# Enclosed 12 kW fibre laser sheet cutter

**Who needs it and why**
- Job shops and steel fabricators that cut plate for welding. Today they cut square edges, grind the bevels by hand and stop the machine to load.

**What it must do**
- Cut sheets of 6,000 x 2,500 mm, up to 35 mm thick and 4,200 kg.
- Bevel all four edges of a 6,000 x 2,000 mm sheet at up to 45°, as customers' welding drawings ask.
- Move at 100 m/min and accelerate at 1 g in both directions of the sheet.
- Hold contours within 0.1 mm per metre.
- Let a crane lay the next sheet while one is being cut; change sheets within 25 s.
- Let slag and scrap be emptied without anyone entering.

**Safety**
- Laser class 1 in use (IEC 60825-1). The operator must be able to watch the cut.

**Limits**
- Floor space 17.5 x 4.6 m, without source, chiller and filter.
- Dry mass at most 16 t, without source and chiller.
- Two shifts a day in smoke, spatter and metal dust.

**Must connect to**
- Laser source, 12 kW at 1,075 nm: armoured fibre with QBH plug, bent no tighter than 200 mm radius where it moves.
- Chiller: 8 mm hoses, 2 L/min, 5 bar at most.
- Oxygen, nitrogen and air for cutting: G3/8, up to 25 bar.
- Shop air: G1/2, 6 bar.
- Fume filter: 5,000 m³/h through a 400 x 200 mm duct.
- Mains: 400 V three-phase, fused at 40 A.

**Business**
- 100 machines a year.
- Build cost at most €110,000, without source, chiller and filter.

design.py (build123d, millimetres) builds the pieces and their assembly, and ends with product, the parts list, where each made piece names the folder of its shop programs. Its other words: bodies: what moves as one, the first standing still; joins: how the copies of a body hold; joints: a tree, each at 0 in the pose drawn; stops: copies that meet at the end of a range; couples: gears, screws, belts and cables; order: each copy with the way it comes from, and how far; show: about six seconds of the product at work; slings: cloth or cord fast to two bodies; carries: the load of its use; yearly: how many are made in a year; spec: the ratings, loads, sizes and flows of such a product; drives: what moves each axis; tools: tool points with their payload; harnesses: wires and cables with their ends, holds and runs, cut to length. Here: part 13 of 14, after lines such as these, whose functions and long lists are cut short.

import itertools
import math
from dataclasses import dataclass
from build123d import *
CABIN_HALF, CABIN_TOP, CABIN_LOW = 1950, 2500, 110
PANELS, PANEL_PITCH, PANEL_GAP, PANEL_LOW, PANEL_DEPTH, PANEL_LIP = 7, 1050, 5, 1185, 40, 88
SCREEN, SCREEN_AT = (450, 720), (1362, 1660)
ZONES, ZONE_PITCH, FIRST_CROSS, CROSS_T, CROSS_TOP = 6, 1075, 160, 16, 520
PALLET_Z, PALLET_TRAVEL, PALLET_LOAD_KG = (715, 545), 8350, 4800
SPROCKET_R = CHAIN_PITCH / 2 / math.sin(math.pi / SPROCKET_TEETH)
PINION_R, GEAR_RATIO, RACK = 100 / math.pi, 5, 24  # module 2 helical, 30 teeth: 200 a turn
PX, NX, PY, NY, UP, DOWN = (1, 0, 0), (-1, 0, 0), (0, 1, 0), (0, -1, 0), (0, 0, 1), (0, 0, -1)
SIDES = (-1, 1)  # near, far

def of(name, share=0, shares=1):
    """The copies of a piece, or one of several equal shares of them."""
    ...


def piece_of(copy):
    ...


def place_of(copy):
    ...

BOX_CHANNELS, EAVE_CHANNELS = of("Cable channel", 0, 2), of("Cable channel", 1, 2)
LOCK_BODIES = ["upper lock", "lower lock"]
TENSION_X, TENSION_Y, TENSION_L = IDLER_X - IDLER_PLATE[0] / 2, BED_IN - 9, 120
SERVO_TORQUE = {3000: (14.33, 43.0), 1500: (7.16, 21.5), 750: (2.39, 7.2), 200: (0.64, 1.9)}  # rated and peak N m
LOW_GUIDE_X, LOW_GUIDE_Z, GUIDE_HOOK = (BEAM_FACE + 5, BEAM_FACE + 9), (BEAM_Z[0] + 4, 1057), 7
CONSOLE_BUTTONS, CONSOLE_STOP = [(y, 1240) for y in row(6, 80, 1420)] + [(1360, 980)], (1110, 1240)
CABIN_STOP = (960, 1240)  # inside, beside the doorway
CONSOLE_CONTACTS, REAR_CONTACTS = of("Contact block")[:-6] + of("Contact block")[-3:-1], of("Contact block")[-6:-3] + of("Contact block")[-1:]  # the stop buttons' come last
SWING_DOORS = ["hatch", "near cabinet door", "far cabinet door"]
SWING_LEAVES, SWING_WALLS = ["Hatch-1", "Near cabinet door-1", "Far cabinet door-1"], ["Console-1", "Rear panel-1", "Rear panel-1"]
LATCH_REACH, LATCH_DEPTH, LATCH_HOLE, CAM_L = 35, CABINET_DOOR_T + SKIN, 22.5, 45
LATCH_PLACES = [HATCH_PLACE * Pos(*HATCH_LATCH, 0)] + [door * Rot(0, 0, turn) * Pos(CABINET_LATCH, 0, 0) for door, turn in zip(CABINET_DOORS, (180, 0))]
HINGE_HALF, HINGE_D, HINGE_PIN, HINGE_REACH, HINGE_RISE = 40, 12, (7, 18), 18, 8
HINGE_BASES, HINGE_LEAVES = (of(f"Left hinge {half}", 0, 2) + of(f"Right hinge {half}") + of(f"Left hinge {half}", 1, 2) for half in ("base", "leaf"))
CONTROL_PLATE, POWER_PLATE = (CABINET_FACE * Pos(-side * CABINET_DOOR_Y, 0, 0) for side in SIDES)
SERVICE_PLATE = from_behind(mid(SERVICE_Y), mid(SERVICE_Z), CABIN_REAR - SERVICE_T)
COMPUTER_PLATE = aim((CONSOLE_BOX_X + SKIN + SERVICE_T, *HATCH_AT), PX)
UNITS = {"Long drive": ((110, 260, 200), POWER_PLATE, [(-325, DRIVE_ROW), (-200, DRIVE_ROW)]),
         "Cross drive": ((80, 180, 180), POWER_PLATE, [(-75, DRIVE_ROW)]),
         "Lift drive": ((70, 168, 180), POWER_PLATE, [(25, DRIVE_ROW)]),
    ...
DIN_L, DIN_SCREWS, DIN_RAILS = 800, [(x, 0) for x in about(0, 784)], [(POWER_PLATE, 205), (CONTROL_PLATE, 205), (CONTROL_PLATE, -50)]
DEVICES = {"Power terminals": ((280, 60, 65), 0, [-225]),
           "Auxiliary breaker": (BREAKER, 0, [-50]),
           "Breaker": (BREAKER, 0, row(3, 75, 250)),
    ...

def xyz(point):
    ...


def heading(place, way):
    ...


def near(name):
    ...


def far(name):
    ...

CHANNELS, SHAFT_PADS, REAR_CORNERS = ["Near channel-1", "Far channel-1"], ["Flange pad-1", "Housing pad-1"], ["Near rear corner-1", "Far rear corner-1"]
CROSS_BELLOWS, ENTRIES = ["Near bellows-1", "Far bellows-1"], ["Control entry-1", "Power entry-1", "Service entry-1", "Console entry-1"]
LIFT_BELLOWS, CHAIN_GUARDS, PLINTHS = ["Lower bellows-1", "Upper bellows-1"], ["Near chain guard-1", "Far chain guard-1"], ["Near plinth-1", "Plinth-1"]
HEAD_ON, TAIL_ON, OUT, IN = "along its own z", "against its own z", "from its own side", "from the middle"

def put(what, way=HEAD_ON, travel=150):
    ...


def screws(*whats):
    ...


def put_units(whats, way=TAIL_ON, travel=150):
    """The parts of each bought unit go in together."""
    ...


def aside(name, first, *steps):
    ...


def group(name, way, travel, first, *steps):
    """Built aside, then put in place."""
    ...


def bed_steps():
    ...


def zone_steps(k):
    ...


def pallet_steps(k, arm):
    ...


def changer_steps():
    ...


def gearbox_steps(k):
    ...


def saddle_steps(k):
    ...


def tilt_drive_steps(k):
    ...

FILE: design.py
def head_steps():
    return group("cutting head", NY, 200, "Collimator block", put("Focus rail"), screws("Focus rail screw"), put("Focus carriage", UP), put(["@lens cell"], UP), put("Focus arm", PX),
                 put("Focus slider", PX), screws("Focus slider screw", "Focus arm screw"), put_units(["Focus motor", "Focus motor rod"]), screws("Focus motor screw"),
                 put("Focus gasket", PX), put("Focus cover", PX), screws("Focus cover screw"),
                 put(["Block seal-2"]), put("Head cap"), screws("Head cap screw"), put(["Cover glass-2"]), put(["Glass seal-2"]), put("Fibre socket"), screws("Fibre socket screw"),
                 put(["Block seal-1"], DOWN), put(["@focus block"], DOWN), put("Glass block", DOWN), screws("Stack screw"), put("Water plug"), put(["@glass drawer"], PX), screws("Glass drawer screw"),
                 put("Cone seal", DOWN), put(["@sensor cone"], DOWN), screws("Cone screw"), put("Gas elbow"), put("Water elbow"),
                 put("Ceramic ring", DOWN), put("Nozzle", DOWN), put(["@amplifier"], PX), screws("Amplifier screw"))


def side_frame_steps(k):
    def its(name):
        return of(name, k, 2)
    return group(("near", "far")[k] + " side frame", (NY, PY)[k], 400, its("Waist rail"), put(its("Lower post"), DOWN), put(its("Post foot"), DOWN), put(its("Knee rail") + its("Rear knee rail"), IN),
                 put(its("Panel strip"), OUT), put(its("Upper post")), put(its("Eave rail"), UP), put(its("Eave ear"), PX), put(its("Eave cap"), NX), put([EAVE_CHANNELS[k]], (PY, NY)[k]),
                 put((of("Long tray") + of("Feed channel")) * k, NY))


def side_panel_steps(k):
    return group(f"side panel {k + 1}", (NY, PY)[k // PANELS], 200, of("Side panel", k, 2 * PANELS), put(of("Side pane", k, 2 * PANELS)))


def unit_steps(plate):
    units = [copy for name in UNITS for copy in of(name)]
    return [step for k, copy in enumerate(units) if UNITS[piece_of(copy)][1] is plate for step in put([copy], travel=300) + put(of("Unit screw", k, len(units)), travel=300)]


def plate_steps(k, name, plate):
    rails, fixings = [rail for rail, (host, _) in enumerate(DIN_RAILS) if host is plate], of("Rail and duct screw")
    devices = [copy for piece, (_, rail, _) in DEVICES.items() if rail in rails for copy in of(piece)]
    return group(name.lower(), NX, 400, name, *[put([of("Top hat rail")[rail]]) + put(fixings[2 * rail:][:2]) for rail in rails],
                 *[put([copy], NY, DIN_L) for copy in sorted(devices, key=lambda copy: -place_of(copy).position.Y)],
                 put(of("Wire duct", k, 2)), put(fixings[2 * len(DIN_RAILS) + 4 * k:][:4]), unit_steps(plate))


def swing_door_steps(k, welded, *fittings):
    def its(name):
        return of(name, k, len(SWING_DOORS))
    latch = LATCH_PLACES[k]
    hung = [{"put": [f"@{SWING_DOORS[k]}"], "path": [[0, 0, HINGE_PIN[1] + 1], xyz(heading(latch, NX) * (CAM_L - LATCH_REACH + 1)), xyz(heading(latch, UP) * 200)]}]
    return aside(SWING_DOORS[k], [SWING_LEAVES[k]], put(HINGE_LEAVES[2 * k:][:2] + welded),
                 put_units([its("Latch housing"), its("Latch knob")], HEAD_ON), put(its("Latch nut"), TAIL_ON), put(its("Latch cam"), TAIL_ON), screws(its("Latch screw")), *fittings) + hung


ORDER = sum([
    # bed and changer
    [{"put": of("Floor pad")}], bed_steps(), [{"put": of("Drawer sensor"), "path": [[0, 0, -70], [0, -500, 0]]}],
    put(of("Pallet sensor")[:2]), [{"put": of("Pallet sensor")[2:], "path": [[0, -200, 0], [0, 0, 800]]}],
    *map(zone_steps, range(ZONES)), put("Damper channel", PX, 8200), put("Heat shield", UP, 500),
    put("Shield board", UP, 500), put("Shield tile", travel=500), put("Edge tile", UP, 500),
    put(of("Pallet buffer", 0, 2)), put("Long buffer"),
    *[group(f"idler {k + 1}", PX, 600, of("Idler plate", k, 2), put(of("Idler axle", k, 2)), put(of("Idler sprocket", k, 2)), put(of("Idler circlip", k, 2))) for k in range(2)],
    [{"put": of("Idler bolt", k, 2), "path": [[0, -side * 120, 0], [0, 0, 800]]} for k, side in enumerate(SIDES)],
    put("Tension screw", travel=TENSION_L + 5), pallet_steps(0, "Upper tow arm"), put(["@upper pallet"], NX, PALLET_TRAVEL),
    changer_steps(), put(of("Pallet buffer", 1, 2)),
    # Each chain is threaded round its sprockets and closed; its tow pins, which are pressed through the forks next, are put with it
    [{"put": [chain, *of("Tow pin")[k::2]], "in_place": "threaded"} for k, chain in enumerate(of("Pallet chain"))],
    [{"put": [guard], "path": [[0, -side * 24, 0], [0, 0, -250]]} for guard, side in zip(CHAIN_GUARDS, SIDES)], screws("Chain guard screw"), put("Stop station"), screws("Stop station screw"),
    *[group(LOCK_BODIES[k], NY, 500, of("Lock cylinder", k, 2) + of("Lock cylinder rod", k, 2), put(of("Lock pin", k, 2)), put(of("Lock sensor", k, 2), PX)) for k in range(2)], screws("Lock screw"),
    # gantry
    put("Long rail"), put("Long rack"), put(of("Long block")[1::2], NX, 700), put(of("Long block")[::2], NX),
    *map(saddle_steps, range(2)), screws("Saddle screw"), put("Drive plate"), screws("Drive plate screw"), *map(gearbox_steps, range(2)),
    put_units(["Long motor", "Long motor shaft"]), screws("Long motor screw"), put("Long oiler"), screws(of("Oiler screw")[:4]), put("Front bellows"), put("Rear bellows"),
    group("beam", UP, 400, "Beam", put("Beam foot", DOWN), put("Beam end", OUT), put("Cross rail"), put("Cross rack"),
          put(of("Cross block")[1::2], NY, 400), put(of("Cross block")[::2], NY, 180), put("Cross tray", NX), screws("Cross tray screw")),
    screws("Beam screw"), *[group(f"cross stop {k + 1}", PX, 150, of("Cross stop", k, 2), put(of("Cross buffer", k, 2), TAIL_ON)) for k in range(2)], screws("Cross stop screw"),
    group("carriage", PX, 300, "Carriage plate", put("Carriage shelf", NX), put("Carriage gusset", NX), put("Carriage cheek", OUT), put("Lift motor plate"), put("Lift sill", DOWN)),
    screws("Carriage screw"), put("Cross oiler", UP, 400), screws(of("Oiler screw")[4:]), gearbox_steps(2), put_units(["Cross motor", "Cross motor shaft"], UP, 400), screws("Cross motor screw"),
    put("Lift spacer"), *[put(of("Lift rail", k, 2) + of("Lift block", k, 2)) for k in range(2)], put("Lift stop"), screws("Lift stop screw"),
    group("lift screw", PX, 200, ["Ball screw-1", "Ball nut-1"], put("Nut block", DOWN, 500), screws("Ball nut screw"), put_units(["Fixed support", "Fixed support inner"]), put("Free support"),
          put("Lift coupling")),
    screws("Support screw"), put_units(["Lift motor", "Lift motor shaft"]), screws("Lift motor screw"), put("Lower bellows", PX),
    group("lift slide", PX, 200, "Slide plate", put("Drum", PX), put("Drum rib", PX, 250), put("Slide horn", PX), put("Slide end", NX), put("Drum plate"), put("Tilt stop")),
    screws("Slide screw", "Nut block screw"), put("Upper bellows", PX), put("Slide cover", OUT), screws("Slide cover screw"),
    tilt_drive_steps(0), group("tilt arm", PX, 200, "Tilt arm back", put("Tilt arm side", PX), screws("Arm corner screw")), screws("Tilt arm screw"), tilt_drive_steps(1),
    put("Head mount", NY), screws("Head mount screw"),
    aside("centring cell", "Centring cell", put("Focusing lens"), put(["Lens ring-1"])),
    aside("focus block", "Focus block", put(["@centring cell"], UP), put("Centring screw"), put("Centring plunger"), put(of("Water seal")[:2], DOWN), put(of("Water seal")[2:])),
    aside("glass drawer", "Glass drawer", put(["Cover glass-1"], DOWN), put(["Glass seal-1"], DOWN), put("Glass ring"), put("Drawer seal")),
    aside("lens cell", "Lens cell", put("Collimating lens", UP), put(["Lens ring-2"])),
    aside("sensor cone", "Sensor cone", put("Sensor probe"), put("Coax socket")),
    aside("amplifier", "Amplifier case", put("Amplifier socket"), put("Coax gland"), put("Amplifier board", TAIL_ON), screws("Board screw")),
    head_steps(), screws("Head screw"), put("Conduit bracket", UP), screws("Conduit bracket screw"),
    put("Lift hood", PX, 200), screws("Lift hood screw"), [{"put": CROSS_BELLOWS, "path": [[0, 0, GUIDE_HOOK + 0.5], [250, 0, 0]]}], put("Carriage tray", NX, 300), screws("Carriage tray screw"),
    put_units(["Cross drag chain", "Cross chain bracket"], UP), screws("Cross drag chain screw", "Cross drag chain nut", far("Chain bracket screw")),
    put("Gantry cover", OUT), screws("Gantry cover screw"),
    # cabin
    *map(side_frame_steps, range(2)), screws("Post screw"), *[put([copy], PY) for copy in of("Lower panel")[::-1]], put("Lower panel screw", travel=100),
    aside("console box", "Console box", put("Computer plate", travel=300), put(["Wall channel-3", "Tie rail-1"], PX, 300)),
    aside("console", "Console", put("Hatch keeper", NX), put(HINGE_BASES[:2])),
    aside("shutter", "Shutter", put("Shutter lug"), put("Shutter switch key"), screws("Shutter key screw", "Shutter key nut")),
    aside("cabinet", "Cabinet", put("Plate bar", NX, 400), put(["Earth stud-1"]), put(of("Tie bridge")[::2])),
    group("front wall", PX, 900, "Threshold", put("Front post", OUT), put("Door post"), put("Door lintel", PX), put("Door beam"), put("Door stop"), put("Front corner", PX, 900),
          put("Front corner cap", UP),
          put("Front panel", PX), put("Header", PX), put(PLINTHS, PX), put("Door guide", PX), put("Console back", PX), put(["@console box"], NX), put(["@console"], PX)),
    screws("Front wall screw"),
    group("rear wall", UP, CABIN_TOP, ["Rear beam-1"], put("Rear post", OUT), put(["Rear beam-2"]), put("Rear tray", PX), put(REAR_CORNERS, NX, 700), put(of("Wall channel")[:2], UP, 2100),
          put("Rear corner cap", UP),
          put("Rear panel", NX), put(["@cabinet"], PX, 400), put("Service plate"), put("Shutter guide", NX), put("Shutter bracket", NX), put("Shutter channel", NX),
          put("Switch bracket", NX), put(HINGE_BASES[2:]), put("Corner trim", PX), put(["@shutter"], DOWN, 200),
          put("Gland"), put("Gland nut", TAIL_ON), put(of("Push button")[-3:]), put(["Stop button-3"]), put(REAR_CONTACTS, PY)),
    put("Rear wall screw", NX, 100),
    *[group(f"shutter cylinder {k + 1}", UP, 500, of("Shutter cylinder", k, 2) + of("Shutter cylinder rod", k, 2), put(of("Shutter rod nut", k, 2), DOWN)) for k in range(2)],
    put("Shutter sensor", PY, 40), put("Shutter switch"), screws("Shutter switch screw"),
    # electrics and services, wired and piped while the cabin is open
    aside("mast", "Mast foot", put("Mast"), put("Mast tray"), put_units(["Long drag chain", "Long chain bracket"], UP), screws(near("Chain bracket screw"))),
    [{"put": ["@mast"], "path": [[0, 0, 200], [700, 0, 0], [0, -600, 0], [0, 0, 1200]]}], screws("Mast screw", "Long drag chain screw"), put("Lamp", IN), screws("Lamp screw"),
    put("Fibre plug"), put(ENTRIES, travel=60), put("Water coupling"), put("Laser socket"), put("Barrier socket"), put("Main switch"), screws("Main switch screw"),
    plate_steps(0, "Control plate", CONTROL_PLATE), plate_steps(1, "Power plate", POWER_PLATE), put("Mounting plate screw", NX, 400), unit_steps(SERVICE_PLATE), unit_steps(COMPUTER_PLATE),
    put(of("Push button")[:-3]), put(of("Stop button")[:2]),
    [{"put": [contacts], "path": [xyz(heading(place_of(contacts), DOWN) * 20), [0, SCREEN_AT[0] - y, SCREEN_AT[1] - z], [250, 0, 0]]}
     for contacts, (y, z) in sorted(zip(CONSOLE_CONTACTS, CONSOLE_BUTTONS + [CONSOLE_STOP, CABIN_STOP]), key=lambda button: button[1][1])],
    put("Door switch"), screws("Door switch screw"), put("Duct lid", travel=400), put("Screen"), screws("Screen screw"),
    put("Door seal"), swing_door_steps(0, []), swing_door_steps(1, ["Earth stud-2", "Tie bridge-2"], put("Cooler"), screws("Cooler screw")),
    swing_door_steps(2, ["Earth stud-3", "Tie bridge-4"]),
    # skin
    *map(side_panel_steps, range(2 * PANELS)), [{"put": of("Panel screw", k, 2), "path": [[0, 0, 1000], [0, -200 * side, 0], [0, 0, 500]]} for k, side in enumerate(SIDES)],
    put("Roof cassette"), put("Front roof cassette"), put("Rear roof cassette"), screws("Roof screw"),
    put("Door buffer"), put("Door rail"), put("Door block"),
    group("door", UP, 100, "Door", put("Door stiffener", NX), put("Door hood"), put("Door hanger", DOWN), put("Door pane"), put("Door trim", NY), put("Door handle"), screws("Door handle screw"),
          put("Door gasket", PY)), screws("Door screw"), put("Door switch key", NX), screws("Door key screw", "Door key nut")], [])


# ======== Joints, drives and ratings

JOINTS, STOPS = [], []


def joint(name, kind, parent, place, axis, travel=None, moves=None, stops=(), **more):
    JOINTS.append({"name": name, "type": kind, "on": parent, "moves": moves or name, "at": list(place.position), "axis": list(axis), **({"range": list(travel)} if travel else {}), **more})
    STOPS.extend({"joint": name, "at": at, "between": list(pair)} for at, pair in zip(travel or (), stops) if pair)


def drive(name, case, moving, number, rated, peak, speed, brake=False):
    return {"joint": name, "by": [f"{case}-{number}", f"{case} {moving}-{number}"], "rated": round(rated), "peak": round(peak), "speed": speed, "brake": brake}


def geared(follows, driver, ratio, *between):
    return {"follows": follows, "drive": driver, "ratio": ratio, "between": list(between), "unit": True}


def rack_force(watts, motors):
    """Rated and peak N."""
    return [motors * torque * GEAR_RATIO * 0.97 / (PINION_R / 1000) for torque in SERVO_TORQUE[watts]]


PINION_TURN, CHAIN_FEED = math.degrees(1 / PINION_R), math.radians(SPROCKET_R)  # degrees a mm; mm a degree
EXCHANGE = -PALLET_TRAVEL / CHAIN_FEED
RAPID = round(3000 / 60 / GEAR_RATIO * 2 * math.pi * PINION_R)  # at the motors' top speed; the rated force holds up to two thirds of it
